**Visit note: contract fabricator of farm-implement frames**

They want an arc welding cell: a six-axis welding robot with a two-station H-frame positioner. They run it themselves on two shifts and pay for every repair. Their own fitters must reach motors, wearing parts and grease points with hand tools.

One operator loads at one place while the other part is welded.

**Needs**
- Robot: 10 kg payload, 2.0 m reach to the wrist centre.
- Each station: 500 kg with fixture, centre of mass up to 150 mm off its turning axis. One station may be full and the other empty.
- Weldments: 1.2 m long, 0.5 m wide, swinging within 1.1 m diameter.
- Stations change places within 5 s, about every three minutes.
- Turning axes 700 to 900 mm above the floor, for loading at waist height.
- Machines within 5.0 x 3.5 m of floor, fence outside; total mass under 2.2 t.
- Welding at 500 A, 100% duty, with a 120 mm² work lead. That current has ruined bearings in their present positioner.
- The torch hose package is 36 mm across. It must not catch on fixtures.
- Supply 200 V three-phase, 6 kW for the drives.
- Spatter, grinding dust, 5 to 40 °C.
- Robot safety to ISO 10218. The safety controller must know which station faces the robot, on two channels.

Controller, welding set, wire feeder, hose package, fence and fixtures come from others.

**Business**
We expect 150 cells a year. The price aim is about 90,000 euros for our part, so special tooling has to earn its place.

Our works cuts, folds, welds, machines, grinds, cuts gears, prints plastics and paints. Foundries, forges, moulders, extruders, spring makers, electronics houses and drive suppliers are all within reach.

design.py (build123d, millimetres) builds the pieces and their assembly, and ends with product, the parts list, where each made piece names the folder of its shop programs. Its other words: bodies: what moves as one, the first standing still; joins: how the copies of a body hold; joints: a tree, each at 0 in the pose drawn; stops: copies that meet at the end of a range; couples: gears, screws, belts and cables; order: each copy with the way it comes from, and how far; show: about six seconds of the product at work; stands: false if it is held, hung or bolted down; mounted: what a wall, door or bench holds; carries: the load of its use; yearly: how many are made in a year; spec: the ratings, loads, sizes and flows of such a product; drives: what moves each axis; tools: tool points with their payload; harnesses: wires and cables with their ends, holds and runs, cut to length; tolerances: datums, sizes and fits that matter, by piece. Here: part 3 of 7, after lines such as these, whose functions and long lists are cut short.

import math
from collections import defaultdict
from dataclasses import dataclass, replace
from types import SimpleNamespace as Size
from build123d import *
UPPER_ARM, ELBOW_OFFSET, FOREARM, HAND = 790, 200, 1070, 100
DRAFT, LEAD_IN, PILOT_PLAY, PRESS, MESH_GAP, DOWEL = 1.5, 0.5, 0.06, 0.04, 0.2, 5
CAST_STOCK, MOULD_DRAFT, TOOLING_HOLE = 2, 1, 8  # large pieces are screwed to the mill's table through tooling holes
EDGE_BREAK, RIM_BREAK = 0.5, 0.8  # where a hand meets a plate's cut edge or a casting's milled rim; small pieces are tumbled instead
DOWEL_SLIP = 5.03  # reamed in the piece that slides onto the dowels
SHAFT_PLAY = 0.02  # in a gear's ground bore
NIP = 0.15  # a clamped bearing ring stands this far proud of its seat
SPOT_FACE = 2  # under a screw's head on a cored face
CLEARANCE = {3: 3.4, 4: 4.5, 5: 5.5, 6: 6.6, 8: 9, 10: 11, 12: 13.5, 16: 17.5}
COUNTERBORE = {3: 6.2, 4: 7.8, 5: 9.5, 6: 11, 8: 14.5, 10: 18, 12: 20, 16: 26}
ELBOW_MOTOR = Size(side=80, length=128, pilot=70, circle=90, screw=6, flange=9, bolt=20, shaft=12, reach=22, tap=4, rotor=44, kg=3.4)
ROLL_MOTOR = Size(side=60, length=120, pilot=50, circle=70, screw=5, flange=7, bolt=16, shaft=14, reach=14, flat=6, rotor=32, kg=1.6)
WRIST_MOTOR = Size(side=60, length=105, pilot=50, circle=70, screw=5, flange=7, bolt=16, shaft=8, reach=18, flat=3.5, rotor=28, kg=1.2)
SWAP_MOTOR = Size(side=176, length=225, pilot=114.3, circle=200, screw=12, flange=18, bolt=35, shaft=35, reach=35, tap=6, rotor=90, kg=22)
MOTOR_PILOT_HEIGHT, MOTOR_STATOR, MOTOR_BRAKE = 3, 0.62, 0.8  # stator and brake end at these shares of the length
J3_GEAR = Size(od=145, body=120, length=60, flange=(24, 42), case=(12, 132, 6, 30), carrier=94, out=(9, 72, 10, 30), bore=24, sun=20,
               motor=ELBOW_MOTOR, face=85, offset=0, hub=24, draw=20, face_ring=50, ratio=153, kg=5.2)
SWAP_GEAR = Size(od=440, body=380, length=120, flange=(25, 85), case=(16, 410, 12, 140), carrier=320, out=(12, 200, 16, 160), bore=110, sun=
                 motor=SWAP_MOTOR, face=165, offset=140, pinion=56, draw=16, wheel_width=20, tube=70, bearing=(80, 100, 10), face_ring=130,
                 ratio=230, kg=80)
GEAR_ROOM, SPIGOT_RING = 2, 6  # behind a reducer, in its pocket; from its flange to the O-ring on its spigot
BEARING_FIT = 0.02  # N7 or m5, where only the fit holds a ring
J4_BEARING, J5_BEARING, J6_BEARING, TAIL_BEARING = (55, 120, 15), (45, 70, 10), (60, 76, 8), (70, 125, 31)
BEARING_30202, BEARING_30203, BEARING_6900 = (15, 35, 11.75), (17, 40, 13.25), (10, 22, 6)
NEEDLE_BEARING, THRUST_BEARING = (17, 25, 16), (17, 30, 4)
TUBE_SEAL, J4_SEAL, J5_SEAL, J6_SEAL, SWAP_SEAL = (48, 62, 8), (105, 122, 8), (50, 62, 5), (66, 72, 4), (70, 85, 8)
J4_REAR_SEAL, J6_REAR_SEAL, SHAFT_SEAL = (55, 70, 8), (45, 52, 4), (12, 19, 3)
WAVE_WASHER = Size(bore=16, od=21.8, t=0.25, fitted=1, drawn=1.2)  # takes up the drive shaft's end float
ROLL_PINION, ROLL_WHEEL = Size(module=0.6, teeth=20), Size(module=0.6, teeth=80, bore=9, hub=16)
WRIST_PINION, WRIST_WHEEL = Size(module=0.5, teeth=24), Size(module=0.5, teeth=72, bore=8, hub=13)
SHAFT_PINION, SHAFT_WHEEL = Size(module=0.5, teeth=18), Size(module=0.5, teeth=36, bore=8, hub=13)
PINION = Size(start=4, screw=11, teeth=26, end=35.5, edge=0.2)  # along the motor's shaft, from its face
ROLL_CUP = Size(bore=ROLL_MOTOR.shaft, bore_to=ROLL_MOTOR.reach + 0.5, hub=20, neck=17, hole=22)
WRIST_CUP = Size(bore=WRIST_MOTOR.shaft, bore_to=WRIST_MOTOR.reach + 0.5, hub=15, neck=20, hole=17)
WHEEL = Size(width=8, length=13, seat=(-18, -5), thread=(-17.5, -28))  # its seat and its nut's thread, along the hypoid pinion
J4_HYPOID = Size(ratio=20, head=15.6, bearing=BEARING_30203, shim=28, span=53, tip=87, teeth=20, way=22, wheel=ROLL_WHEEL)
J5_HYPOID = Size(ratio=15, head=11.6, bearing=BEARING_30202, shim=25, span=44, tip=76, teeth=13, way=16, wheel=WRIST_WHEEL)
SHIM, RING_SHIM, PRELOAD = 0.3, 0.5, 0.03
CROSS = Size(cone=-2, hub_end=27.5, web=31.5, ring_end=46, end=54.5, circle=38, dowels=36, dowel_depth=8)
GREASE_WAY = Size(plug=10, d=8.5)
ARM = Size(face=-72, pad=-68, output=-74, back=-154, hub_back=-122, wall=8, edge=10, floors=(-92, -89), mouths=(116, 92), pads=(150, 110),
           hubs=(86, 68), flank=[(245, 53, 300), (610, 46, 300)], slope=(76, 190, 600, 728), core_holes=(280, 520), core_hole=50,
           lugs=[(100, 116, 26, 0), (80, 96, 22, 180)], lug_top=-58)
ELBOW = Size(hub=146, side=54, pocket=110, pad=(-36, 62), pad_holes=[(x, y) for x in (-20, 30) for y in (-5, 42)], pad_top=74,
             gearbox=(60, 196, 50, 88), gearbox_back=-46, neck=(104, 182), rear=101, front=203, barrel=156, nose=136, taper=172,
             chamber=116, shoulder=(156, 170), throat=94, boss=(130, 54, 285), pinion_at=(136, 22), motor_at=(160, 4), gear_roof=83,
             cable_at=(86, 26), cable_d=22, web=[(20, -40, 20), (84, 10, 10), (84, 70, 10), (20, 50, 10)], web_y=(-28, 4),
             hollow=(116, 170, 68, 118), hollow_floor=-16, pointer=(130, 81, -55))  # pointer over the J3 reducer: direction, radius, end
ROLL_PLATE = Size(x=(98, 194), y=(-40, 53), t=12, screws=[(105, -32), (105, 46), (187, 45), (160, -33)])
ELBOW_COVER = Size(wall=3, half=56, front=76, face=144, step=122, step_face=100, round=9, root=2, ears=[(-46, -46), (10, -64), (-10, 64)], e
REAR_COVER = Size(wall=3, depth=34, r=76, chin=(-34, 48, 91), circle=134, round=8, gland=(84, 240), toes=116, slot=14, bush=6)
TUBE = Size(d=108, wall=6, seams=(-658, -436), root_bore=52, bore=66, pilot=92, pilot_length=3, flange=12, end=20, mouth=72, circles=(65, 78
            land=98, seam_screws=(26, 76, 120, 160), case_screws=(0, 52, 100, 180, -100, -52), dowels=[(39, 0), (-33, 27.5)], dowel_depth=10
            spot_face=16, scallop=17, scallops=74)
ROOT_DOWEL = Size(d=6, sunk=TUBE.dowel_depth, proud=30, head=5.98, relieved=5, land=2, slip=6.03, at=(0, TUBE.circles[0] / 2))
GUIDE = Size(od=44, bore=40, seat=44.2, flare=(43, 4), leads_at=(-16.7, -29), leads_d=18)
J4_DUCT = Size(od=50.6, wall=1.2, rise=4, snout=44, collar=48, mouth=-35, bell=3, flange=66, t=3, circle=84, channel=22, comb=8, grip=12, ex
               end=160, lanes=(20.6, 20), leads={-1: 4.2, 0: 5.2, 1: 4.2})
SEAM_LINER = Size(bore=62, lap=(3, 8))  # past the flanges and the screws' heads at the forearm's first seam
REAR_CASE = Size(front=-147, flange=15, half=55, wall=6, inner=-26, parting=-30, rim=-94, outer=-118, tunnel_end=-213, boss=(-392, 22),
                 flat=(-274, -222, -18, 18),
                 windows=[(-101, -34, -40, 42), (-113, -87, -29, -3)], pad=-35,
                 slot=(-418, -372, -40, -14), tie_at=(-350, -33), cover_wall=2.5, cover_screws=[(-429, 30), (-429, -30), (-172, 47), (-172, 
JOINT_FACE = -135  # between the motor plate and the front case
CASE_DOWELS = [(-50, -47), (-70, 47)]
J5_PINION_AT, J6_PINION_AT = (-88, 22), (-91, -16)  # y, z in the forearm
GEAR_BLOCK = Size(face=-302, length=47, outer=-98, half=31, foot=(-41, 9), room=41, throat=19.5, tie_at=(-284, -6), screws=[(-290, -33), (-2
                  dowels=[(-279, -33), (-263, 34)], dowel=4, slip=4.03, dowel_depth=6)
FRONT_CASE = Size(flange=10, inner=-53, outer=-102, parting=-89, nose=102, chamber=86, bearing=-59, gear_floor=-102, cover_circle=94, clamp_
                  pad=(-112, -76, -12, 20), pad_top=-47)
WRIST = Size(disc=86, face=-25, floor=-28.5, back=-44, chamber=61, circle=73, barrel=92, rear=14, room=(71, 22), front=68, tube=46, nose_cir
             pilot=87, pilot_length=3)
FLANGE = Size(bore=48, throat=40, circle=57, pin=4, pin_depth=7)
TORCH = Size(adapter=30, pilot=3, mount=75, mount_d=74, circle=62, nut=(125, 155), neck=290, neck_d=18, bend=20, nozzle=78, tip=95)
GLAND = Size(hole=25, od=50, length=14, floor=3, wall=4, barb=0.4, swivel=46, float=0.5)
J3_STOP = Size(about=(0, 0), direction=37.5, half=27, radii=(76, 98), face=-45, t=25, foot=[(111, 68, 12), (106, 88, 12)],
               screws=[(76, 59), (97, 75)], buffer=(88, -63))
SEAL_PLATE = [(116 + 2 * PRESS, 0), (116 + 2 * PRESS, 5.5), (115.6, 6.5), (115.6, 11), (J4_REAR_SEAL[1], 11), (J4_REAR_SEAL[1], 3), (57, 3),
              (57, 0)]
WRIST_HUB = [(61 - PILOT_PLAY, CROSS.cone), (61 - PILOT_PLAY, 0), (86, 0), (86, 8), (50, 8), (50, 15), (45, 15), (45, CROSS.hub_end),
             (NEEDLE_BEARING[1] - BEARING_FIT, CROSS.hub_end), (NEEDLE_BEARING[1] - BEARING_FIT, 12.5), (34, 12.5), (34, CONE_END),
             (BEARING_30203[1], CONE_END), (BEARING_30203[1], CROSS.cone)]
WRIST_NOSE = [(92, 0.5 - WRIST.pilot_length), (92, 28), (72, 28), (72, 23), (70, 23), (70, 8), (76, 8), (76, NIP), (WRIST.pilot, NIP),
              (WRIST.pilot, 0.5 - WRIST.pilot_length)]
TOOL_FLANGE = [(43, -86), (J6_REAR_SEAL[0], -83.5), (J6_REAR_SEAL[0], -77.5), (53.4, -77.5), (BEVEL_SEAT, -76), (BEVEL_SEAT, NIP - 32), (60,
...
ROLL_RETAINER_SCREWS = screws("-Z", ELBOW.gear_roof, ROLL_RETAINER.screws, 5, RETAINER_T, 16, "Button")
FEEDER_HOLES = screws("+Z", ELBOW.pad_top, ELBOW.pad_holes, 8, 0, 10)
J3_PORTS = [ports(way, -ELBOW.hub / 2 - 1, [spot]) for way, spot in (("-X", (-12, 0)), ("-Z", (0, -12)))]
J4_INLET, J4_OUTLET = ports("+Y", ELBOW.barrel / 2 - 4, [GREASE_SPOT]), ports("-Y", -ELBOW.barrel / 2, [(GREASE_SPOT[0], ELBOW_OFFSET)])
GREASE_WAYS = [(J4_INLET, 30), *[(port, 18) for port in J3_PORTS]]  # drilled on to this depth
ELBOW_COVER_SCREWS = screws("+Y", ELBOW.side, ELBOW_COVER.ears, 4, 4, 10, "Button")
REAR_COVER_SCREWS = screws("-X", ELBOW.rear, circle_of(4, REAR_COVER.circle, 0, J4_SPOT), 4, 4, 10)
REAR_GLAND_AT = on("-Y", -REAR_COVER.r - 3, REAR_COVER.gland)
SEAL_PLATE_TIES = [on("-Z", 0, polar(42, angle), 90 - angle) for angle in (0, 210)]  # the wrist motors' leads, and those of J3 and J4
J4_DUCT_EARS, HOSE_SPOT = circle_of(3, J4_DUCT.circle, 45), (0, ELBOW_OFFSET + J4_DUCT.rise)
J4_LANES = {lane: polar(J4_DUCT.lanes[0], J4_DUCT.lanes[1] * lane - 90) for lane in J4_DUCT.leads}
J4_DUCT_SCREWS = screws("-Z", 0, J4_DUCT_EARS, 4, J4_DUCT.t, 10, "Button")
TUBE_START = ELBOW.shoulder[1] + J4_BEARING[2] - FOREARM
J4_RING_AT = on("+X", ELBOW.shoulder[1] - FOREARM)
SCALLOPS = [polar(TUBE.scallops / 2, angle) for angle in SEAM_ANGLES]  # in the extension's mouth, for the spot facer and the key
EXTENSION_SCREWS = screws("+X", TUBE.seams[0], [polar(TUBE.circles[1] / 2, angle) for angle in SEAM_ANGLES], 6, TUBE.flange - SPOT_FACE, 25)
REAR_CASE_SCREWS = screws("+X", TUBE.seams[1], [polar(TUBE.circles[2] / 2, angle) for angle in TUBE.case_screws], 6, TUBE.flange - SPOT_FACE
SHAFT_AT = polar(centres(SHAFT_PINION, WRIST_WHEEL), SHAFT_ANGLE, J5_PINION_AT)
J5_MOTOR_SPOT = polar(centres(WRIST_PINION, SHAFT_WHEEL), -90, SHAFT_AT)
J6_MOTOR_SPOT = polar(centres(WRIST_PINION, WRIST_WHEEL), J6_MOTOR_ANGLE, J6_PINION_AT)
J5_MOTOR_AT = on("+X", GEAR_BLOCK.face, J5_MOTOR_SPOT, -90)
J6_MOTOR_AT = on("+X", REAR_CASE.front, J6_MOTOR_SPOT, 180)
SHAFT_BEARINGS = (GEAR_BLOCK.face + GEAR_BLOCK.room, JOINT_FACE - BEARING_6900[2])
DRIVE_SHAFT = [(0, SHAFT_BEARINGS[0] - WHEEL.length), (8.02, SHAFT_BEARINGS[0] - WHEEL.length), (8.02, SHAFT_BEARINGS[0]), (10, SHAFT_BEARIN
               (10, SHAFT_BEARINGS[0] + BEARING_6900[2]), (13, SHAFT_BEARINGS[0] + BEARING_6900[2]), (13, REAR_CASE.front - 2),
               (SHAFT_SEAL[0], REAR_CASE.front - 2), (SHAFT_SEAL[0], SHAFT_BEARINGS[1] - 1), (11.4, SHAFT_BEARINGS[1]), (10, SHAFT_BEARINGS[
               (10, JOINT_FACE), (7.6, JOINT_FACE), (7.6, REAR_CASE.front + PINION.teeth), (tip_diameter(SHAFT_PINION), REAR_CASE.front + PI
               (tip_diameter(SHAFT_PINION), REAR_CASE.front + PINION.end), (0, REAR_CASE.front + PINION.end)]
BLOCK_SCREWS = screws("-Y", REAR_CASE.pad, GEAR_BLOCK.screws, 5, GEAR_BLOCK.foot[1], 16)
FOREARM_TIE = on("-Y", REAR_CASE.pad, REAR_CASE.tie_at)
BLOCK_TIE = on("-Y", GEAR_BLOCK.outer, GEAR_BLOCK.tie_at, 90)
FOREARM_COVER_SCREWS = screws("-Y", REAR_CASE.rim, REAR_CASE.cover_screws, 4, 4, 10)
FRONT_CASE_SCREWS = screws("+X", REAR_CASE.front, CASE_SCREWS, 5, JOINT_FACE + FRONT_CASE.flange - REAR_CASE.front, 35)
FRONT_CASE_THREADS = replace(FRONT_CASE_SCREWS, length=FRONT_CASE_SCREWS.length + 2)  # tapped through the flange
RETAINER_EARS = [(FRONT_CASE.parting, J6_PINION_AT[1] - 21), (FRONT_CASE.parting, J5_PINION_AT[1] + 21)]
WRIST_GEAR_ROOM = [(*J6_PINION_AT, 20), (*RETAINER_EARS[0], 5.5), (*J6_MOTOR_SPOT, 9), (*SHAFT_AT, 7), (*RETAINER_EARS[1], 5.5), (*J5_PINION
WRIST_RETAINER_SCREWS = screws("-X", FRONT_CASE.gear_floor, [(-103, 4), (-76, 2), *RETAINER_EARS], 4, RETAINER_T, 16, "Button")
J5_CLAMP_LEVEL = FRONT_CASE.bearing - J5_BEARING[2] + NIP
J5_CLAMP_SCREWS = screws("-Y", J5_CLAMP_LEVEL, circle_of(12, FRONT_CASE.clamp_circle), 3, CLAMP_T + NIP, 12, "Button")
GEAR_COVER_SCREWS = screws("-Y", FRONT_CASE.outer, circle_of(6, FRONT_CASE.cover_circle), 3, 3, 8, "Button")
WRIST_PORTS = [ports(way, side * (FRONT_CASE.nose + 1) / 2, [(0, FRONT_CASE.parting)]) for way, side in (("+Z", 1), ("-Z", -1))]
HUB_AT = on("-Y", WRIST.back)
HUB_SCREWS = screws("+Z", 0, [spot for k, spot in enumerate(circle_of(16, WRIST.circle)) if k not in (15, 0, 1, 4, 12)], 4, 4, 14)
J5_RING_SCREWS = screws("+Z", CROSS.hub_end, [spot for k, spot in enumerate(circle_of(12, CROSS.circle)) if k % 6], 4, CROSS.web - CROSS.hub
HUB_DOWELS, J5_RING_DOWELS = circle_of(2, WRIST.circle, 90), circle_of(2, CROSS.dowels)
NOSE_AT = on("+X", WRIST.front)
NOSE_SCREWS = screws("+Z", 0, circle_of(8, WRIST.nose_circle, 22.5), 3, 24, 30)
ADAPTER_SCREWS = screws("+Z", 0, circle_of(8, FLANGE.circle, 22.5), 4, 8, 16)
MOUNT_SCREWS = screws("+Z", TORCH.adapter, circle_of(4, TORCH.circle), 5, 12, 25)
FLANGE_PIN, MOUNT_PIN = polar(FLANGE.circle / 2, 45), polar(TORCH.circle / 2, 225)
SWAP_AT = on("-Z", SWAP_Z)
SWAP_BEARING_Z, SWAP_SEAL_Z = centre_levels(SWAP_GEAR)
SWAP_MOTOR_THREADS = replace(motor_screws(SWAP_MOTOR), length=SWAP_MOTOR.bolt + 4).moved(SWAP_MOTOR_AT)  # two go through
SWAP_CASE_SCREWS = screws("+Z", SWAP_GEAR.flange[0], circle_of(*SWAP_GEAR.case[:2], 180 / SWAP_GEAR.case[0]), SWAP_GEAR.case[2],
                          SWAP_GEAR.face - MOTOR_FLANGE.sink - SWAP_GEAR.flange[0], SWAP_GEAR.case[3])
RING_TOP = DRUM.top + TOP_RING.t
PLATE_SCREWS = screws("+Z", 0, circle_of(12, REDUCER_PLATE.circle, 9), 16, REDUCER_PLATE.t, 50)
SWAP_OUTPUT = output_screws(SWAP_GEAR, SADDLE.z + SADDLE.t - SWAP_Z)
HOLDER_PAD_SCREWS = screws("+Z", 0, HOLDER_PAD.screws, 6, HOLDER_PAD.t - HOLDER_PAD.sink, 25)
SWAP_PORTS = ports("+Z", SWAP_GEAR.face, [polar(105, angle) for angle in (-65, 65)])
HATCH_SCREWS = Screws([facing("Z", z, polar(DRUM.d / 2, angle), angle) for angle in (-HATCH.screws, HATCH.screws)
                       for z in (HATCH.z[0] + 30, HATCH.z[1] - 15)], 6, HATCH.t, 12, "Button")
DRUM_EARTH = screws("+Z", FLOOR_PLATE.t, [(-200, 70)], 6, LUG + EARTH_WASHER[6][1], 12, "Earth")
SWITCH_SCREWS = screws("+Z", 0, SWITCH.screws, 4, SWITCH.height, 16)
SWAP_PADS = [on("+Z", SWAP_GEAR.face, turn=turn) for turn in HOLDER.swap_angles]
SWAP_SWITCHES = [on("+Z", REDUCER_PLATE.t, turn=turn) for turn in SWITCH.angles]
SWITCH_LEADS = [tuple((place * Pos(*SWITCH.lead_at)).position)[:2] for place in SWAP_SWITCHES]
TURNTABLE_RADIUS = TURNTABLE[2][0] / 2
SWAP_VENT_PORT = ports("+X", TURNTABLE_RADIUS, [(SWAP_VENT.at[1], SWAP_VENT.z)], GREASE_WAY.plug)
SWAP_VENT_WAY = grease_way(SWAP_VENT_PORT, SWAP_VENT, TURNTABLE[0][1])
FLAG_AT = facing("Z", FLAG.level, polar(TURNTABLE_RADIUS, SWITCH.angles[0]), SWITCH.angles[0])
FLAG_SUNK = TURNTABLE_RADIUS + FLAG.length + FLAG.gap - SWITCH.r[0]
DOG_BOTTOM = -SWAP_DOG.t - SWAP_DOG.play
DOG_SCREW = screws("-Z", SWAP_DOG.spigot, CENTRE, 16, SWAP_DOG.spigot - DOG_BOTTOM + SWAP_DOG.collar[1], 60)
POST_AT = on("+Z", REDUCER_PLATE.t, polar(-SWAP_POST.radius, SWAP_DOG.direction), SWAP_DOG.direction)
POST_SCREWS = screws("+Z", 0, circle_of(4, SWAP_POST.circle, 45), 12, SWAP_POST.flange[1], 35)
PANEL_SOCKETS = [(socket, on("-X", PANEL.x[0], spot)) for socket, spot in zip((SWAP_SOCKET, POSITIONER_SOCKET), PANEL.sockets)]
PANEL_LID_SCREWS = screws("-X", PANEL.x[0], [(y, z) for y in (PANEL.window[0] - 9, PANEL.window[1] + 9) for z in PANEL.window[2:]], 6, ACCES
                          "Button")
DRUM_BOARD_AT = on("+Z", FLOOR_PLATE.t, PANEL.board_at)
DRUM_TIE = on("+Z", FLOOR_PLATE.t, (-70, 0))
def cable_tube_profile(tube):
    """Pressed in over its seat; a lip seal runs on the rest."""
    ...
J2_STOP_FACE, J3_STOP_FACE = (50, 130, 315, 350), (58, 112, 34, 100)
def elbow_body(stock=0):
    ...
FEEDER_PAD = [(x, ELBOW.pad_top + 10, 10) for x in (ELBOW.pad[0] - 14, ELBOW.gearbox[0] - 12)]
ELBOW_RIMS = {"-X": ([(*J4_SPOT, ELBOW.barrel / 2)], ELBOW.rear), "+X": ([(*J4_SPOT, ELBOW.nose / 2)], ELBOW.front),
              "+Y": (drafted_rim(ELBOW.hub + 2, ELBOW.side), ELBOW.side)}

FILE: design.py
def make_elbow_housing():
    e, body = ELBOW, elbow_body()
    with BuildPart() as housing:
        add(body)
        for way, (rim, level) in ELBOW_RIMS.items():
            break_rim(way, level, rim)
        prism("Y", FEEDER_PAD, -60, 60, CUT)
        prism("Z", oblong(ROLL_PLATE.x[0] - 2, e.front, -60, 60, 0), -60, e.gearbox[2], CUT)
        prism("Y", oblong(*J3_STOP_FACE, 0), J3_STOP.face - 5, J3_STOP.face, CUT)
        # J3: reducer on one side, motor on the other
        seat("Y", J3_GEAR.body, ELBOW_BACK, ARM.output + J3_GEAR.length + GEAR_ROOM)
        bore("Y", e.pocket, ELBOW_MOTOR_FACE, e.side)
        seat("Y", ELBOW_MOTOR.pilot, ELBOW_MOTOR_FACE, ELBOW_BACK)
        # J4: seal, bearing and ring gear
        seat("X", J4_SEAL[1], e.front, e.front - J4_SEAL[2], J4_SPOT)
        bore("X", J4_BEARING[1], e.shoulder[1], e.front, [J4_SPOT])
        bore("X", e.throat, *e.shoulder, [J4_SPOT])
        seat("X", e.chamber, e.rear, e.shoulder[0], J4_SPOT)
        # J4: spur pair and pinion
        prism("Z", ROLL_ROOM, e.gearbox[2], e.gear_roof, CUT)
        seat("Z", J4_HYPOID.bearing[1], e.gear_roof, e.gear_roof + J4_HYPOID.span + SHIM, e.pinion_at)
        bore("Z", J4_HYPOID.way, e.gear_roof, ELBOW_OFFSET - 44, [e.pinion_at])
        bore("Z", e.cable_d, 0, e.gearbox[3] + 1, [e.cable_at])
        bore("Z", DOWEL, e.gearbox[2], e.gearbox[2] + 10, ROLL_PLATE_DOWELS)
        tapped_holes(motor_screws(ELBOW_MOTOR).moved(J3_MOTOR_AT))
        tapped_holes(J4_OUTER_SCREWS.moved(J4_BEARING_AT), through=15)
        for joint in (case_screws(J3_GEAR).moved(J3_GEAR_AT), ROLL_PLATE_SCREWS, ROLL_RETAINER_SCREWS, FEEDER_HOLES, ELBOW_COVER_SCREWS,
                      REAR_COVER_SCREWS, J3_STOP_SCREWS, J4_INLET, *J3_PORTS):
            tapped_holes(joint)
        for port, depth in GREASE_WAYS:
            turned([(0, 0), (5, 0), (5, -depth), (0, -depth - 1.5)], 0, port.places[0], CUT)
        tapped_holes(J4_OUTLET, through=(e.barrel - e.chamber) / 2 + 1)
        zero_mark("Elbow housing")
    return housing.part


def make_roll_motor_plate():
    top = ELBOW.gearbox[2]
    bottom = top - ROLL_PLATE.t
    with BuildPart() as plate:
        prism("Z", oblong(*ROLL_PLATE.x, *ROLL_PLATE.y, 6), bottom, top)
        seat("Z", ROLL_MOTOR.pilot, bottom, bottom + MOTOR_PILOT_HEIGHT + 0.5, ELBOW.motor_at)
        bore("Z", ROLL_CUP.hole, bottom, top, [ELBOW.motor_at])
        bore("Z", DOWEL_SLIP, bottom, top, ROLL_PLATE_DOWELS)
        tapped_holes(motor_screws(ROLL_MOTOR).moved(J4_MOTOR_AT), through=ROLL_PLATE.t)
        clearance_holes(ROLL_PLATE_SCREWS)
    return plate.part


J4_TUBE_PROFILE = [(J4_TUBE.od + PRESS, J4_TUBE.pilot + RING_SHIM), *cable_tube_profile(J4_TUBE)[1:], (J4_TUBE.od - SHAFT_PLAY, 0),
                   (J4_TUBE.od - SHAFT_PLAY, J4_TUBE.pilot)]


def make_j4_cable_tube():
    """Its front end centres the ring gear in the J4 bearing."""
    with BuildPart() as tube:
        turned(J4_TUBE_PROFILE)
    return tube.part

def make_j4_ring_shim():
    """Cut from graded shim steel, and picked to set J4's backlash"""
    with BuildPart() as shim:
        turned(sleeve(J4_TUBE.od + 0.4, 78, -RING_SHIM, 0), 0)
        clearance_holes(J4_INNER_SCREWS)
        bore("Z", CLEARANCE[ROOT_DOWEL.d], -RING_SHIM, 0, [ROOT_DOWEL.at])
    return shim.part


def make_j4_duct():
    """Screwed to the seal plate; it keeps hose and leads off the turning metal, and its nose carries the guide's rear end"""
    d = J4_DUCT
    hose, septum, pilot = [(0, d.rise)], GUIDE.bore + 2 * d.wall, SEAL_PLATE[-1][0] - 0.2
    ramp = lambda rear, front, mode: loft([sketch("Z", d.exit, [(0, d.rise, rear / 2)]), sketch("Z", d.nose, [(0, 0, front / 2)])], True, mode=mode)
    half, wide = d.channel / 2, d.channel / 2 + d.bell + 1
    flank = [(wide, -2 * d.t, 0), (wide, -d.t - 0.5, 0), (half, -d.t - 0.5, d.bell), (half, d.comb, 1)]
    with BuildPart() as channel:  # its mouth is rounded all round
        turned([(0, -2 * d.t), (d.flange, -2 * d.t), (d.flange, -d.t), (d.od - 2 * d.wall, -d.t), (d.od - 2 * d.wall, d.exit), (0, d.exit)], 0)
        blend(channel, d.bell + 1)
        prism("Y", rounded(flank + [(-x, z, r) for x, z, r in reversed(flank)]), -d.flange, 0, KEEP)
        turned([(0, -2 * d.t), (d.snout + 1, -2 * d.t), (septum, 0), (septum, d.exit), (0, d.exit)], 0, Pos(0, d.rise), CUT)
    with BuildPart() as duct:
        turned([(0, -d.t), (d.flange, -d.t), (d.flange, 0), (pilot, 0), (pilot, 2.5), (d.od, 2.5), (d.od, d.exit), (0, d.exit)], 0.3)
        for spot in J4_DUCT_EARS:
            prism("Z", [(0, 0, 12), (*spot, 6)], -d.t, 0)
        turned([(0, d.mouth), (d.collar, d.mouth), (d.collar, d.mouth + 7), (d.snout, d.mouth + 10), (d.snout, 0), (0, 0)], place=Pos(0, d.rise))
        ramp(septum, d.collar, ADD)
        rod("Z", d.collar, d.nose, d.end)
        fillet(duct.edges().sort_by(Axis.Z)[-1], 0.8)
        bore("Z", GUIDE.bore, d.mouth, d.exit, hose)
        ramp(GUIDE.bore, GUIDE.bore, CUT)
        seat("Z", GUIDE.bore, d.nose + 2, d.nose)
        seat("Z", GUIDE.od + 0.6, d.end, d.nose + 2)
        fillet(duct.edges().group_by(Axis.Z)[0].sort_by(SortBy.RADIUS)[0], d.bell)
        add(channel.part, mode=CUT)
        for lane, size in d.leads.items():  # each bore grips its lead's sleeve at both ends, where it is flared
            steps = [(size + 1.2, 0), (size, 4), (size, d.grip), (size + 1.2, d.grip + 4)]
            turned([(0, d.comb), *[(across, d.comb + z) for across, z in steps], *[(across, d.exit - z) for across, z in reversed(steps)], (0, d.exit)],
                   0, Pos(*J4_LANES[lane]), CUT)
        clearance_holes(J4_DUCT_SCREWS)
    return duct.part


def make_seal_plate():
    with BuildPart() as plate:
        turned(SEAL_PLATE)
        for joint in (J4_DUCT_SCREWS, *map(TIE_SCREW.moved, SEAL_PLATE_TIES)):
            tapped_holes(joint, through=SEAL_PLATE[3][1])
    return plate.part


def make_roll_retainer():
    with BuildPart() as plate:
        prism("Z", centred(ROLL_RETAINER.side, ROLL_RETAINER.side, 6, ELBOW.pinion_at), ELBOW.gear_roof - RETAINER_T, ELBOW.gear_roof)
        bore("Z", J4_HYPOID.bearing[1] - 7, ELBOW.gear_roof - RETAINER_T, ELBOW.gear_roof, [ELBOW.pinion_at])
        clearance_holes(ROLL_RETAINER_SCREWS)
    return plate.part


def elbow_cover_body(inset=0):
    c = ELBOW_COVER
    r, half = c.round + 5 - inset, c.half - c.round - 5
    hood = [(c.front - c.round - 5, -half, r), (c.front - c.round - 5, half, r), (0, 0, c.half - inset)]
    with BuildPart() as body:
        drafted("Y", hood, ELBOW.side, c.face - inset, edge=c.round - inset)
        drafted("Y", oblong(20, c.step - inset, inset + 2 - c.half, c.half - 2 - inset, r), ELBOW.side, c.step_face - inset, edge=c.round - inset)
        blend(body, c.root + inset)
    return body.part


def make_elbow_cover():
    c = ELBOW_COVER
    outside, inside = elbow_cover_body(), elbow_cover_body(c.wall)
    with BuildPart() as cover:
        add(outside)
        for x, z in c.ears:
            drafted("Y", [(x, z, c.ear / 2), (x * 0.85, z * 0.85, c.ear / 2)], ELBOW.side, ELBOW.side + ELBOW_COVER_SCREWS.grip)
        add(inside, mode=CUT)
        clearance_holes(ELBOW_COVER_SCREWS)
    return cover.part


def make_rear_cover():
    c = REAR_COVER
    left, right, chin = c.chin
    outline = [(right - 14, chin + 14, 14), (*J4_SPOT, c.r), (left + 14, chin + 14, 14)]
    with BuildPart() as cover:
        drafted("X", outline, ELBOW.rear, ELBOW.rear - c.depth, edge=c.round)
        turned(sleeve(0, c.depth - 1, -34, 0), 0, REAR_GLAND_AT)
        drafted("X", [(y, z, r - c.wall) for y, z, r in outline], ELBOW.rear, ELBOW.rear - c.depth + c.wall, edge=c.round - c.wall, mode=CUT)
        rod("X", 13, ELBOW.rear - c.depth + 2, ELBOW.rear, circle_of(4, c.circle, 0, J4_SPOT))
        rod("X", 11, ELBOW.rear - REAR_COVER_SCREWS.grip, ELBOW.rear, circle_of(4, c.toes, 0, J4_SPOT))  # toes that keep the seal plate in
        clearance_holes(REAR_COVER_SCREWS, sink=c.depth)
        # bush for the duct's mouth, and the slot by which the cover goes on over the harness
        rod("X", J4_DUCT.collar + 6, ELBOW.rear - c.depth + 1, ELBOW.rear - c.depth + c.bush, [HOSE_SPOT])
        seat("X", J4_DUCT.collar + 1, ELBOW.rear - c.depth + c.bush, ELBOW.rear - c.depth, HOSE_SPOT)
        prism("Y", oblong(c.gland[0], ELBOW.rear + 1, c.gland[1] - c.slot / 2, c.gland[1] + c.slot / 2, 0), -c.r - 4, -40, CUT)
        turned([(0, 0), (GLAND.hole, 0), (GLAND.hole, -GLAND.wall), (GLAND.hole + 2, -GLAND.wall), (GLAND.hole + 2, -36), (0, -36)], 0, REAR_GLAND_AT,
               CUT)
        prism("Z", oblong(ELBOW.cable_at[0] - 8, ELBOW.rear + 9, ELBOW.cable_at[1] - 14, ELBOW.cable_at[1] + 10, 6), chin - 1, chin + 9, CUT)
    return cover.part


# ================================================================ spur gears
def pinion_screw(cup):
    return screws("+X", cup.hub / 2, [(0, PINION.screw)], 3, 0, 4, "Set")


def pinion_profile(gear, cup):
    p, neck = PINION, gear.module * (gear.teeth - 2.5) - 0.2
    return [(cup.hub, p.start), (cup.hub, cup.neck), (neck, cup.neck), (neck, p.teeth), (tip_diameter(gear), p.teeth), (tip_diameter(gear), p.end),
            (0, p.end),
            (0, cup.bore_to), (cup.bore, cup.bore_to), (cup.bore, p.start)]


def motor_pinion(gear, cup):
    """A cup with the teeth cut on its nose, bonded on the motor's shaft and set on its flat."""
    set_screw = pinion_screw(cup)
    with BuildPart() as pinion:
        turned(pinion_profile(gear, cup), PINION.edge)
        cut_teeth(gear, PINION.teeth, PINION.end)
        tapped_holes(set_screw, through=set_screw.length)
    return pinion.part


def wheel_profile(gear):
    return [(tip_diameter(gear), 0), (tip_diameter(gear), WHEEL.width), (gear.hub, WHEEL.width), (gear.hub, WHEEL.length), (gear.bore, WHEEL.length),
            (gear.bore, 0)]


def spur_wheel(gear, keyed=True):
    with BuildPart() as wheel:
        turned(wheel_profile(gear), 0.3)
        cut_teeth(gear, 0, WHEEL.width)
        if keyed:
            key(gear.bore, 0, WHEEL.length, CUT)
    return wheel.part


def make_roll_pinion():
    return motor_pinion(ROLL_PINION, ROLL_CUP)


def make_wrist_pinion():
    return motor_pinion(WRIST_PINION, WRIST_CUP)


def make_roll_wheel():
    return spur_wheel(ROLL_WHEEL)


def make_wrist_wheel():
    return spur_wheel(WRIST_WHEEL)


def make_shaft_wheel():
    return spur_wheel(SHAFT_WHEEL, keyed=False)


def make_drive_shaft():
    with BuildPart() as shaft:
        turned(DRIVE_SHAFT, PINION.edge)
        cut_teeth(SHAFT_PINION, REAR_CASE.front + PINION.teeth, REAR_CASE.front + PINION.end)
    return shaft.part


# ================================================================ forearm
TUBE_INSIDE, TUBE_SHOULDER = TUBE.d - 2 * TUBE.wall, ELBOW.front + 1 - FOREARM
TUBE_ROOM = (TUBE_START + 26, TUBE.seams[0] - TUBE.end)
EXTENSION_ROOM = (TUBE.seams[0] + TUBE.flange, TUBE.seams[1] - TUBE.end)
FOREARM_TUBE = [(J4_BEARING[0], TUBE_START - 4), (J4_BEARING[0], TUBE_START), (78, TUBE_START), (78, TUBE_START + 8),
                (TUBE.land + 2 * PRESS, TUBE_START + 8),
                (TUBE.land + 2 * PRESS, TUBE_SHOULDER), (TUBE.d, TUBE_SHOULDER), (TUBE.d, TUBE.seams[0] - TUBE.pilot_length),
                (TUBE.pilot - PILOT_PLAY, TUBE.seams[0] - TUBE.pilot_length), (TUBE.pilot - PILOT_PLAY, TUBE.seams[0]),
                (TUBE.bore, TUBE.seams[0]), (TUBE.bore, TUBE_ROOM[1] - 20), (TUBE.root_bore, TUBE_ROOM[0] + 20), (TUBE.root_bore, TUBE_START - 4)]
SEAL_SLEEVE = sleeve(TUBE.land, J4_SEAL[0], TUBE_START + 8 - TUBE_SHOULDER, 0)
FOREARM_EXTENSION = [(TUBE.d, TUBE.seams[0] - TUBE.pilot_length + 1), (TUBE.d, TUBE.seams[1] - TUBE.pilot_length),
                     (TUBE.pilot + 6 - PILOT_PLAY, TUBE.seams[1] - TUBE.pilot_length), (TUBE.pilot + 6 - PILOT_PLAY, TUBE.seams[1]),
                     (TUBE.mouth, TUBE.seams[1]), (TUBE.mouth, EXTENSION_ROOM[1] - 20), (TUBE.bore, EXTENSION_ROOM[0] + 30),
                     (TUBE.bore, TUBE.seams[0]), (TUBE.pilot, TUBE.seams[0]), (TUBE.pilot, TUBE.seams[0] - TUBE.pilot_length + 1)]


def tube_room(start, end):
    with BuildPart() as room:
        rod("Z", TUBE_INSIDE, start, end)
        fillet(room.edges().filter_by(GeomType.CIRCLE), 5)
    return room.part


def make_forearm_tube():
    room = tube_room(*TUBE_ROOM)
    with BuildPart() as tube:
        turned(FOREARM_TUBE)
        add(room, mode=CUT)
        tapped_holes(J4_INNER_SCREWS.moved(J4_RING_AT).seen_from(on("+X", 0)))
        tapped_holes(EXTENSION_SCREWS.seen_from(on("+X", 0)), through=TUBE.end)
        bore("Z", DOWEL, TUBE.seams[0] - TUBE.dowel_depth, TUBE.seams[0], TUBE.dowels[:1])
        bore("Z", ROOT_DOWEL.d, TUBE_START, TUBE_START + TUBE.dowel_depth, [ROOT_DOWEL.at])
        zero_mark("Forearm tube")
    return tube.part


def make_seal_sleeve():
    """A hard land for the J4 lip seal on the aluminium tube"""
    with BuildPart() as ring:
        turned(SEAL_SLEEVE)
    return ring.part


def make_forearm_extension():
    room = tube_room(*EXTENSION_ROOM)
    with BuildPart() as tube:
        turned(FOREARM_EXTENSION)
        add(room, mode=CUT)
        bore("Z", DOWEL_SLIP, TUBE.seams[0], EXTENSION_ROOM[0], TUBE.dowels[:1])
        bore("Z", DOWEL, TUBE.seams[1] - TUBE.dowel_depth, TUBE.seams[1], TUBE.dowels[1:])
        bore("Z", TUBE.scallop, EXTENSION_ROOM[1] - 3, TUBE.seams[1], SCALLOPS)
        bore("Z", TUBE.spot_face, EXTENSION_ROOM[0] - SPOT_FACE, EXTENSION_ROOM[0] + 3, SCALLOPS)
        clearance_holes(EXTENSION_SCREWS.seen_from(on("+X", 0)))
        tapped_holes(REAR_CASE_SCREWS.seen_from(on("+X", 0)))
    return tube.part


def make_seam_liner():
    with BuildPart() as liner:
        turned(sleeve(SEAM_LINER.bore, TUBE.bore - 0.2, TUBE_ROOM[1] - SEAM_LINER.lap[0], EXTENSION_ROOM[0] + SEAM_LINER.lap[1]), 0)
        fillet(liner.edges().filter_by(GeomType.CIRCLE), 0.9)
    return liner.part


CASE_START, CASE_ROOM_START = TUBE.seams[1] - TUBE.pilot_length + 1, TUBE.seams[1] + TUBE.flange
CASE_ROOM_END = REAR_CASE.front - REAR_CASE.flange
RIM_END = CASE_ROOM_END - 1
CASE_SPOT_FACES = Size(d=20, at=[polar(TUBE.circles[2] / 2 + (4.5 if angle == 180 else -4), angle) for angle in TUBE.case_screws])  # clear of the walls
CASE_FACE = oblong(REAR_CASE.outer, REAR_CASE.inner, -REAR_CASE.half + 1, REAR_CASE.half - 1, 7)


def rear_case_body(stock=0):
    """A trough for the wrist motors beside the axis, and a round tunnel for the torch cable."""
    c = REAR_CASE
    parting = c.parting
    with BuildPart() as body:
        drafted("Y", oblong(CASE_START - 9, c.front + 9, -c.half, c.half, 4), parting, c.inner, c.rim - CAST_STOCK)
        drafted("Y", oblong(CASE_ROOM_END - 2, c.front + 9, -c.half, c.half, 4), parting, c.outer)
        tunnel = [(0, 0, TUBE.d / 2), (parting + 1, c.half - 1.2, 1), (parting + 1, 1.2 - c.half, 1)]
        prism("X", tunnel, CASE_START - 9, c.tunnel_end)
        drafted("Y", [(c.boss[0], 0, c.boss[1] / 2)], TUBE.d / 2 - 4, TUBE.d / 2 + 2, edge=1)
        drafted("Y", oblong(*c.flat, 4), TUBE.d / 2 - 5, TUBE.d / 2 + 1.5, edge=1)  # raised flat behind the tunnel's mouth
        prism("Z", rounded([(c.tunnel_end, c.inner, 0), (c.tunnel_end + 9, 60, 0), (c.tunnel_end - 4, 60, 0)]), -60, 60, CUT)
        if stock:
            drafted("Y", oblong(CASE_START - stock - 2.3, c.front + stock + 2.3, -90, 90, 5), parting, -130, 60, mode=KEEP)
        else:
            prism("Y", oblong(CASE_START, c.front, -90, 90, 0), -130, 60, KEEP)
    return body.part


def rear_case_rooms(stock=0):
    c = REAR_CASE
    half, floor = c.half - c.wall - 0.5, c.inner - c.wall
    with BuildPart() as trough:
        prism("Y", oblong(CASE_ROOM_START, CASE_ROOM_END, -half, half, 5), c.outer - 1, floor)
        fillet(trough.edges().group_by(Axis.Y)[-1], 3)
        for x, z in c.cover_screws[2:]:
            prism("Y", centred(30, 22, 6, (x + 8, z + math.copysign(6, z))), c.rim - CAST_STOCK, floor, CUT)
        prism("Y", oblong(GEAR_BLOCK.face + 2, GEAR_BLOCK.face + GEAR_BLOCK.length - 2, -41, 40, 5), c.pad - stock / 2, floor, CUT)
        prism("Y", centred(26, 16, 5, c.tie_at), c.pad - stock / 2, floor, CUT)
    with BuildPart() as tunnel:
        rod("X", TUBE_INSIDE, CASE_ROOM_START, c.tunnel_end + 1)
        split(bisect_by=Plane(on("+Y", c.inner)))
    return trough.part, tunnel.part


def make_rear_case():
    c, body, rooms = REAR_CASE, rear_case_body(), rear_case_rooms()
    with BuildPart() as case:
        add(body)
        add(rooms, mode=CUT)
        prism("Y", oblong(CASE_START - 1, RIM_END, -60, 60, 0), c.rim, c.rim - 5, CUT)
        seat("X", TUBE.pilot + 6, CASE_START, TUBE.seams[1])
        seat("X", GUIDE.seat, TUBE.seams[1], CASE_ROOM_START)
        seat("X", GUIDE.leads_d, TUBE.seams[1], CASE_ROOM_START, GUIDE.leads_at)
        bore("X", DOWEL_SLIP, TUBE.seams[1], CASE_ROOM_START + 1, TUBE.dowels[1:])
        bore("Y", GEAR_BLOCK.dowel, c.pad, c.inner, GEAR_BLOCK.dowels)
        for window in c.windows:
            prism("X", oblong(*window, 7), CASE_ROOM_END - 3, c.front, CUT)
        prism("Y", oblong(*c.slot, 10), c.inner - c.wall - 1, c.inner + 1, CUT)  # for the motor leads
        bore("X", DOWEL, c.front - 9, c.front, CASE_DOWELS)
        clearance_holes(REAR_CASE_SCREWS)
        bore("X", CASE_SPOT_FACES.d, CASE_ROOM_START - SPOT_FACE, CASE_ROOM_START, CASE_SPOT_FACES.at)
        tapped_holes(FRONT_CASE_THREADS)
        tapped_holes(FOREARM_COVER_SCREWS)
        tapped_holes(BLOCK_SCREWS, through=c.inner - c.pad)
        tapped_holes(TIE_SCREW.moved(FOREARM_TIE), through=c.inner - c.pad)
    return case.part


GUIDE_START, GUIDE_END = ELBOW.rear + J4_DUCT.nose + 4 - FOREARM, CASE_ROOM_START + 4
GUIDE_PROFILE = [(GUIDE.od, GUIDE_START), (GUIDE.od, GUIDE_END), (GUIDE.flare[0], GUIDE_END), (GUIDE.bore, GUIDE_END - GUIDE.flare[1]),
                 (GUIDE.bore, GUIDE_START + GUIDE.flare[1]), (GUIDE.flare[0], GUIDE_START)]


def make_torch_cable_guide():
    with BuildPart() as tube:
        turned(GUIDE_PROFILE, 0)
    return tube.part


def forearm_cover_body(inset=0):
    c = REAR_CASE
    half = c.half - 1.5
    plans = [(c.rim, 0, 0), (c.rim - 10, 1, 0.5), (c.outer + inset, 16, 7)]  # level, step in at the rear and at the sides
    with BuildPart() as body:
        loft([sketch("Y", y, oblong(CASE_START + rear, RIM_END - 0.5, side - half, half - side, 6), inset) for y, rear, side in plans], ruled=True)
    return body.part


def make_forearm_cover():
    c, head = REAR_CASE, COUNTERBORE[FOREARM_COVER_SCREWS.d] / 2
    outside, inside = forearm_cover_body(), forearm_cover_body(c.cover_wall)
    corner = lambda x, z, r: oblong(x - r, x + c.half, *sorted((z - math.copysign(r, z), 2 * z)), r)
    with BuildPart() as room:
        add(inside)
        for x, z in c.cover_screws[:2]:
            prism("Y", [(end, z, head + c.cover_wall) for end in (CASE_START, x)], c.outer, c.rim, CUT)
        for x, z in c.cover_screws[2:]:
            prism("Y", corner(x, z, head + c.cover_wall), c.outer, c.rim, CUT)
    with BuildPart() as cover:
        add(outside)
        add(room.part, mode=CUT)
        for x, z in c.cover_screws[2:]:  # the front screws' heads stand in recesses that are open to the corners
            prism("Y", corner(x, z, head), c.outer, c.rim - FOREARM_COVER_SCREWS.grip, CUT)
        prism("X", oblong(c.rim - 6, c.rim + 5, -30, 15, 2), CASE_ROOM_END - 5, CASE_ROOM_END, CUT)  # clears the J6 motor
        clearance_holes(FOREARM_COVER_SCREWS, sink=20)
    return cover.part


BLOCK_OUTLINE = rounded([(REAR_CASE.pad, GEAR_BLOCK.foot[0], 1), (REAR_CASE.pad, J5_MOTOR_SPOT[1] + GEAR_BLOCK.half, 2),
                         (GEAR_BLOCK.outer, J5_MOTOR_SPOT[1] + GEAR_BLOCK.half, 3), (GEAR_BLOCK.outer, J5_MOTOR_SPOT[1] - GEAR_BLOCK.half, 3),
                         (REAR_CASE.pad - GEAR_BLOCK.foot[1], J5_MOTOR_SPOT[1] - GEAR_BLOCK.half, 11),
                         (REAR_CASE.pad - GEAR_BLOCK.foot[1], GEAR_BLOCK.foot[0], 1)])


def make_gear_block():
    """Carries the J5 motor, its first spur pair and the drive shaft's rear bearing"""
    b = GEAR_BLOCK
    with BuildPart() as block:
        prism("X", BLOCK_OUTLINE, b.face, b.face + b.length)
        seat("X", WRIST_MOTOR.pilot, b.face, b.face + b.room - 3, J5_MOTOR_SPOT)
        seat("X", BEARING_6900[1], b.face + b.length, b.face + b.room - WAVE_WASHER.fitted, SHAFT_AT)
        bore("Y", b.slip, REAR_CASE.pad - b.dowel_depth - 1, REAR_CASE.pad, b.dowels)
        bore("X", b.throat, b.face + b.room - 3, b.face + b.room, [SHAFT_AT])
        tapped_holes(motor_screws(WRIST_MOTOR).moved(J5_MOTOR_AT))
        tapped_holes(TIE_SCREW.moved(BLOCK_TIE))
        clearance_holes(BLOCK_SCREWS)
    return block.part


def make_wrist_motor_plate():
    with BuildPart() as plate:
        prism("X", CASE_FACE, REAR_CASE.front, JOINT_FACE)
        seat("X", WRIST_MOTOR.pilot, REAR_CASE.front, REAR_CASE.front + MOTOR_PILOT_HEIGHT + 0.5, J6_MOTOR_SPOT)
        seat("X", BEARING_6900[1], JOINT_FACE, SHAFT_BEARINGS[1], SHAFT_AT)
        seat("X", SHAFT_SEAL[1], REAR_CASE.front, REAR_CASE.front + SHAFT_SEAL[2], SHAFT_AT)
        bore("X", WRIST_CUP.hole, REAR_CASE.front, JOINT_FACE, [J6_MOTOR_SPOT, SHAFT_AT])
        bore("X", DOWEL_SLIP, REAR_CASE.front, JOINT_FACE, CASE_DOWELS)
        tapped_holes(motor_screws(WRIST_MOTOR).moved(J6_MOTOR_AT), through=JOINT_FACE - REAR_CASE.front)
        clearance_holes(FRONT_CASE_SCREWS)
    return plate.part


def front_case_body(stock=0):
    """A flange, a bulge over the spur wheels, a neck round the two pinions, and a drum on the J5 axis."""
    c = FRONT_CASE
    (_, low), (_, high) = J6_PINION_AT, J5_PINION_AT
    waist = lambda r, ear, inner: [(c.parting, low, r + 1), (c.parting, low - ear, 8.5), (inner - 10, -r + 2, 10), (inner - 10, r + 7, 10),
                                   (c.parting, high + ear, 8.5), (c.parting, high, r)]
    bulge, neck = (25, 21, -52), (23, 16, -58)  # radius round the pinions, reach of the ribs for the retainer's ears, inner face
    rows = [(JOINT_FACE + 5, bulge), (c.gear_floor + 10, bulge), (c.gear_floor + 30, neck), (-10, neck)]
    with BuildPart() as body:
        prism("X", CASE_FACE, JOINT_FACE - stock, JOINT_FACE + c.flange)
        loft([sketch("X", x, waist(*sizes)) for x, sizes in rows], ruled=True)
        drafted("Y", [(0, 0, c.nose / 2 + 0.5)], c.parting, c.inner + stock, c.outer - stock)
        blend(body, 2)
        drafted("Y", oblong(*c.pad, 8), c.inner - 6, c.pad_top, edge=2)
    return body.part


def make_front_case():
    c, body = FRONT_CASE, front_case_body()
    with BuildPart() as case:
        add(body)
        bore("Y", c.nose + 4, c.outer - 20, c.outer)
        bore("Y", c.chamber, c.outer, J5_CLAMP_LEVEL)
        seat("Y", J5_BEARING[1], J5_CLAMP_LEVEL, c.bearing)
        seat("Y", J5_SEAL[1], c.bearing, c.inner)
        prism("X", WRIST_GEAR_ROOM, JOINT_FACE, c.gear_floor, CUT)
        for spot in (J5_PINION_AT, J6_PINION_AT):
            seat("X", J5_HYPOID.bearing[1], c.gear_floor, c.gear_floor + J5_HYPOID.span + SHIM, spot)
            bore("X", J5_HYPOID.way, c.gear_floor, -28, [spot])
        bore("X", DOWEL_SLIP, JOINT_FACE, JOINT_FACE + 7, CASE_DOWELS)
        clearance_holes(FRONT_CASE_SCREWS)
        for joint in (WRIST_RETAINER_SCREWS, J5_CLAMP_SCREWS, GEAR_COVER_SCREWS):
            tapped_holes(joint)
        for port in WRIST_PORTS:
            tapped_holes(port, through=(c.nose - c.chamber) / 2 + 1)
        zero_mark("Front case")
    return case.part


def make_wrist_retainer():
    outline = [circle for spot, ear in zip((J6_PINION_AT, J5_PINION_AT), RETAINER_EARS) for circle in ((*spot, 19.5), (*ear, 5), (*spot, 19.5))]
    with BuildPart() as plate:
        prism("X", outline, FRONT_CASE.gear_floor - RETAINER_T, FRONT_CASE.gear_floor)
        bore("X", J5_HYPOID.shim, FRONT_CASE.gear_floor - RETAINER_T, FRONT_CASE.gear_floor, [J5_PINION_AT, J6_PINION_AT])
        clearance_holes(WRIST_RETAINER_SCREWS)
    return plate.part


def make_bearing_clamp_ring():
    """Lies on the J5 bearing's outer ring, clear of the case."""
    face = J5_CLAMP_LEVEL - NIP
    with BuildPart() as ring:
        rod("Y", FRONT_CASE.chamber - 0.6, face - CLAMP_T, face)
        bore("Y", J5_BEARING[1] - 9, face - CLAMP_T, face)
        clearance_holes(J5_CLAMP_SCREWS)
    return ring.part


def make_gear_cover():
    with BuildPart() as cover:
        rod("Y", FRONT_CASE.nose + 1, FRONT_CASE.outer - GEAR_COVER_SCREWS.grip, FRONT_CASE.outer)
        clearance_holes(GEAR_COVER_SCREWS)
    return cover.part


# ================================================================ wrist
def wrist_body(stock=0):
    """A disc on the J5 axis, and the solid barrel of J6 beside it."""
    w = WRIST
    with BuildPart() as body:
        disc = [(0, w.back - stock), (w.disc, w.back - stock), (w.disc, w.face - 3), (w.disc - 6, w.face), (0, w.face)]
        turned(disc, 0, on("+Y", 0, turn=160))
        turned(sleeve(0, w.barrel, w.rear, w.front + stock), 0, on("+X", 0, turn=20))
    return body.part


def make_wrist_housing():
    w, body = WRIST, wrist_body()
    with BuildPart() as housing:
        add(body)
        split(bisect_by=Plane(on("+Y", w.back)))
        seat("Y", w.chamber, w.back, w.floor)
        seat("X", w.room[0], w.front, w.room[1])
        seat("X", J6_REAR_SEAL[1], w.room[1], w.room[1] - J6_REAR_SEAL[2])
        bore("X", w.tube, w.rear - 1, w.room[1])
        turned(sleeve(w.pilot - SHAFT_PLAY, w.barrel + 2, -w.pilot_length, 0), 0, NOSE_AT, CUT)
        tapped_holes(HUB_SCREWS.moved(HUB_AT))
        bore("Y", DOWEL, w.back, w.back + CROSS.dowel_depth, HUB_DOWELS)
        tapped_holes(NOSE_SCREWS.moved(NOSE_AT))
    return housing.part


def make_wrist_hub():
    with BuildPart() as hub:
        turned(WRIST_HUB)
        clearance_holes(HUB_SCREWS, sink=4)
        tapped_holes(J5_RING_SCREWS)
        bore("Z", DOWEL_SLIP, 0, WRIST_HUB[3][1], HUB_DOWELS)
        bore("Z", DOWEL, CROSS.hub_end - CROSS.dowel_depth, CROSS.hub_end, J5_RING_DOWELS)
        zero_mark("Wrist hub")
    return hub.part


def make_ring_gear_shim():
    """Cut from graded shim steel, and picked to set J5's backlash"""
    with BuildPart() as shim:
        turned(sleeve(NEEDLE_BEARING[1] - 2, J5_BEARING[0] - 0.2, CROSS.hub_end, CROSS.hub_end + RING_SHIM), 0)
        clearance_holes(J5_RING_SCREWS)
        bore("Z", CLEARANCE[DOWEL], CROSS.hub_end, CROSS.web, J5_RING_DOWELS)
    return shim.part


def make_wrist_nose():
    with BuildPart() as nose:
        turned(WRIST_NOSE, 0.3)
        clearance_holes(NOSE_SCREWS, sink=4)
        zero_mark("Wrist nose")
    return nose.part


def make_tool_flange():
    with BuildPart() as flange:
        turned(TOOL_FLANGE)
        tapped_holes(ADAPTER_SCREWS)
        bore("Z", FLANGE.pin, -FLANGE.pin_depth, 0, [FLANGE_PIN])
    return flange.part

def make_torch_adapter():
    """The insulating flange: no screw or pin reaches from the robot to the torch."""
    with BuildPart() as adapter:
        turned(TORCH_ADAPTER)
        clearance_holes(ADAPTER_SCREWS, sink=TORCH.adapter)
        tapped_holes(MOUNT_SCREWS)
        bore("Z", FLANGE.pin, 0, FLANGE.pin_depth, [FLANGE_PIN])
        bore("Z", FLANGE.pin, TORCH.adapter - FLANGE.pin_depth, TORCH.adapter, [MOUNT_PIN])
        zero_mark("Torch adapter")
    return adapter.part


# ================================================================ positioner: base
def make_floor_plate():
    f = FLOOR_PLATE
    with BuildPart() as plate:
        dressed_plate([(0, 0, f.d / 2)], 0, f.t)
        bore("Z", f.hole, 0, f.t, circle_of(f.count, f.circle))
        tapped_holes(BOARD_STUDS.moved(DRUM_BOARD_AT))
        tapped_holes(TIE_SCREW.moved(DRUM_TIE))
        tapped_holes(DRUM_EARTH)
    return plate.part


PANEL_OUTLINE = oblong(-PANEL.half, PANEL.half, *PANEL.z, 15)
DRUM_WINDOW = [(y, z, r + 0.1) for y, z, r in PANEL_OUTLINE]
HATCH_WINDOW = oblong(-HATCH.half, HATCH.half, *HATCH.z, 15)


def make_drum():
    with BuildPart() as drum:
        turned(sleeve(DRUM.d - 2 * DRUM.wall, DRUM.d, FLOOR_PLATE.t, DRUM.top), 0)
        prism("X", DRUM_WINDOW, -DRUM.d, 0, CUT)
        prism("X", HATCH_WINDOW, 0, DRUM.d, CUT)
        tapped_holes(HATCH_SCREWS, through=DRUM.wall + 1)
    return drum.part


def make_drum_hatch():
    h = HATCH
    with BuildPart() as hatch:
        edge = sketch("Y", 0, oblong(DRUM.d / 2, DRUM.d / 2 + h.t, h.z[0] - h.lap[0], h.z[1] + h.lap[1], 0))
        revolve(edge.rotate(Axis.Z, -h.angle / 2), Axis.Z, h.angle)
        holes_at(HATCH_SCREWS, CLEARANCE[HATCH_SCREWS.d], -1, h.t)
    return hatch.part


def make_connector_panel():
    with BuildPart() as panel:
        prism("X", PANEL_OUTLINE, *PANEL.x)
        prism("X", oblong(*PANEL.window, 15), *PANEL.x, CUT)
        bore("X", PANEL.work_lead_d, *PANEL.x, [PANEL.work_lead])
        for (socket, place), spot in zip(PANEL_SOCKETS, PANEL.sockets):
            bore("X", socket_hole(socket), *PANEL.x, [spot])
            tapped_holes(socket_screws(socket).moved(place))
        tapped_holes(PANEL_LID_SCREWS)
    return panel.part


def make_panel_lid():
    y0, y1, z0, z1 = PANEL.window
    with BuildPart() as lid:
        prism("X", oblong(y0 - 19, y1 + 19, z0 - 11, z1 + 11, 8), PANEL.x[0] - ACCESS.t, PANEL.x[0])
        clearance_holes(PANEL_LID_SCREWS)
    return lid.part


def rib_outline():
    r, foot = DRUM.d / 2, FLOOR_PLATE.t
    return [(r + 12, foot, 0), (RIB.foot, foot, 0), (RIB.foot, foot + RIB.toe, 0), (RIB.head, DRUM.top, 0), (r + 12, DRUM.top, 0),
            (r, DRUM.top - 12, 0), (r, foot + 12, 0)]


def make_rib():
    with BuildPart() as rib:
        prism("Y", rib_outline(), -RIB.t / 2, RIB.t / 2)
        chamfer(rib.faces().filter_by(Axis.Y).edges(), EDGE_BREAK)
    return rib.part


def make_top_ring():
    with BuildPart() as ring:
        dressed_plate([(0, 0, TOP_RING.d / 2)], -TOP_RING.t, 0)
        bore("Z", DRUM.d - 2 * DRUM.wall, -TOP_RING.t, 0)
        tapped_holes(PLATE_SCREWS, through=TOP_RING.t)
    return ring.part


def make_reducer_plate():
    with BuildPart() as plate:
        dressed_plate([(0, 0, REDUCER_PLATE.d / 2)], 0, REDUCER_PLATE.t, both=False)
        seat("Z", SWAP_GEAR.body, 0, REDUCER_PLATE.t)
        clearance_holes(PLATE_SCREWS)
        tapped_holes(SWAP_CASE_SCREWS.moved(Pos(0, 0, -RING_TOP) * SWAP_AT))
        tapped_holes(POST_SCREWS.moved(POST_AT), through=REDUCER_PLATE.t)
        bore("Z", SWITCH.lead_hole, 0, REDUCER_PLATE.t, SWITCH_LEADS)
        for place in SWAP_SWITCHES:
            tapped_holes(SWITCH_SCREWS.moved(place))
        zero_mark("Reducer plate")
    return plate.part


MOTOR_FLANGE_OUTLINE = [(0, 0, MOTOR_FLANGE.d / 2), *[(*polar(SWAP_MOTOR.circle / 2, angle, (SWAP_GEAR.offset, 0)), 15) for angle in (-45, 45)]]


def make_swap_motor_flange():
    g, f = SWAP_GEAR, MOTOR_FLANGE
    with BuildPart() as flange:
        prism("Z", MOTOR_FLANGE_OUTLINE, g.flange[1], g.face)
        seat("Z", g.body, g.flange[1], g.length + GEAR_ROOM)
        bore("Z", f.chamber, g.length, f.roof)
        seat("Z", g.bearing[1] - BEARING_FIT, f.roof, SWAP_SEAL_Z)
        seat("Z", SWAP_SEAL[1], SWAP_SEAL_Z, SWAP_SEAL_Z + SWAP_SEAL[2])
        bore("Z", SWAP_TUBE.od + 2, f.roof, g.face)
        bore("Z", f.pinion_d, g.length, g.face, [(g.offset, 0)])
        seat("Z", SWAP_MOTOR.pilot, g.face, g.face - MOTOR_PILOT_HEIGHT - 1, (g.offset, 0))
        bore("Z", TOOLING_HOLE, g.flange[1], g.face, f.tooling)
        clearance_holes(SWAP_CASE_SCREWS, sink=f.sink)
        tapped_holes(SWAP_PORTS, through=g.face - f.roof)
        for joint in (SWAP_MOTOR_THREADS, *map(HOLDER_PAD_SCREWS.moved, SWAP_PADS)):
            tapped_holes(joint)
    return flange.part


SWAP_TUBE_START = -34  # along the swap reducer's axis


def make_swap_cable_tube():
    """Turns with the H, and brings the weld current down to its ring."""
    with BuildPart() as tube:
        turned(cable_tube_profile(SWAP_TUBE))
    return tube.part


def make_turntable_flange():
    with BuildPart() as flange:
        turned(TURNTABLE, 1)
        clearance_holes(SWAP_OUTPUT.moved(on("-Z", 0)))
        drilled(FLAG_AT, FLAG.d, FLAG_SUNK)
        for place, depth in SWAP_VENT_WAY:
            drilled(place, GREASE_WAY.d, depth)
        holes_at(SWAP_VENT_PORT, GREASE_WAY.plug, -SWAP_VENT_PORT.depth, 0)
        zero_mark("Turntable flange")
    return flange.part


def make_swap_dog():
    d = SWAP_DOG
    (length, nose), (reach, heel) = d.finger, d.heel
    bearing = math.degrees(math.acos(((TURNTABLE_RADIUS + heel) ** 2 - d.radius ** 2 - reach ** 2) / (2 * d.radius * reach)))
    with BuildPart() as dog:
        prism("Z", [circle for side in (-1, 1) for circle in ((*polar(reach, side * (bearing - d.swing)), heel), (0, 0, d.hub))], DOG_BOTTOM, -d.play)
        prism("Z", [(0, 0, nose), (length, 0, nose)], DOG_BOTTOM, -d.play)
        blend(dog, 5)
        seat("Z", d.pivot, -d.play, DOG_BOTTOM)
    return dog.part


DOG_PIVOT = [(d, z) for d, levels in ((SWAP_DOG.collar[0], (DOG_BOTTOM - SWAP_DOG.collar[1], DOG_BOTTOM)),
                                      (SWAP_DOG.pivot - PILOT_PLAY, (DOG_BOTTOM, SWAP_DOG.spigot)),
                                      (CLEARANCE[DOG_SCREW.d], (SWAP_DOG.spigot, DOG_BOTTOM - SWAP_DOG.collar[1]))) for z in levels]
STOP_POST = [(0, 0), (SWAP_POST.flange[0], 0), SWAP_POST.flange, (SWAP_POST.body[0], SWAP_POST.flange[1]), SWAP_POST.body,
             (SWAP_POST.pin[0], SWAP_POST.body[1]), SWAP_POST.pin, (0, SWAP_POST.pin[1])]


def make_dog_pivot():
    with BuildPart() as pivot:
        turned(DOG_PIVOT)
    return pivot.part


def make_stop_post():
    with BuildPart() as post:
        turned(STOP_POST, 1)
        clearance_holes(POST_SCREWS)
    return post.part
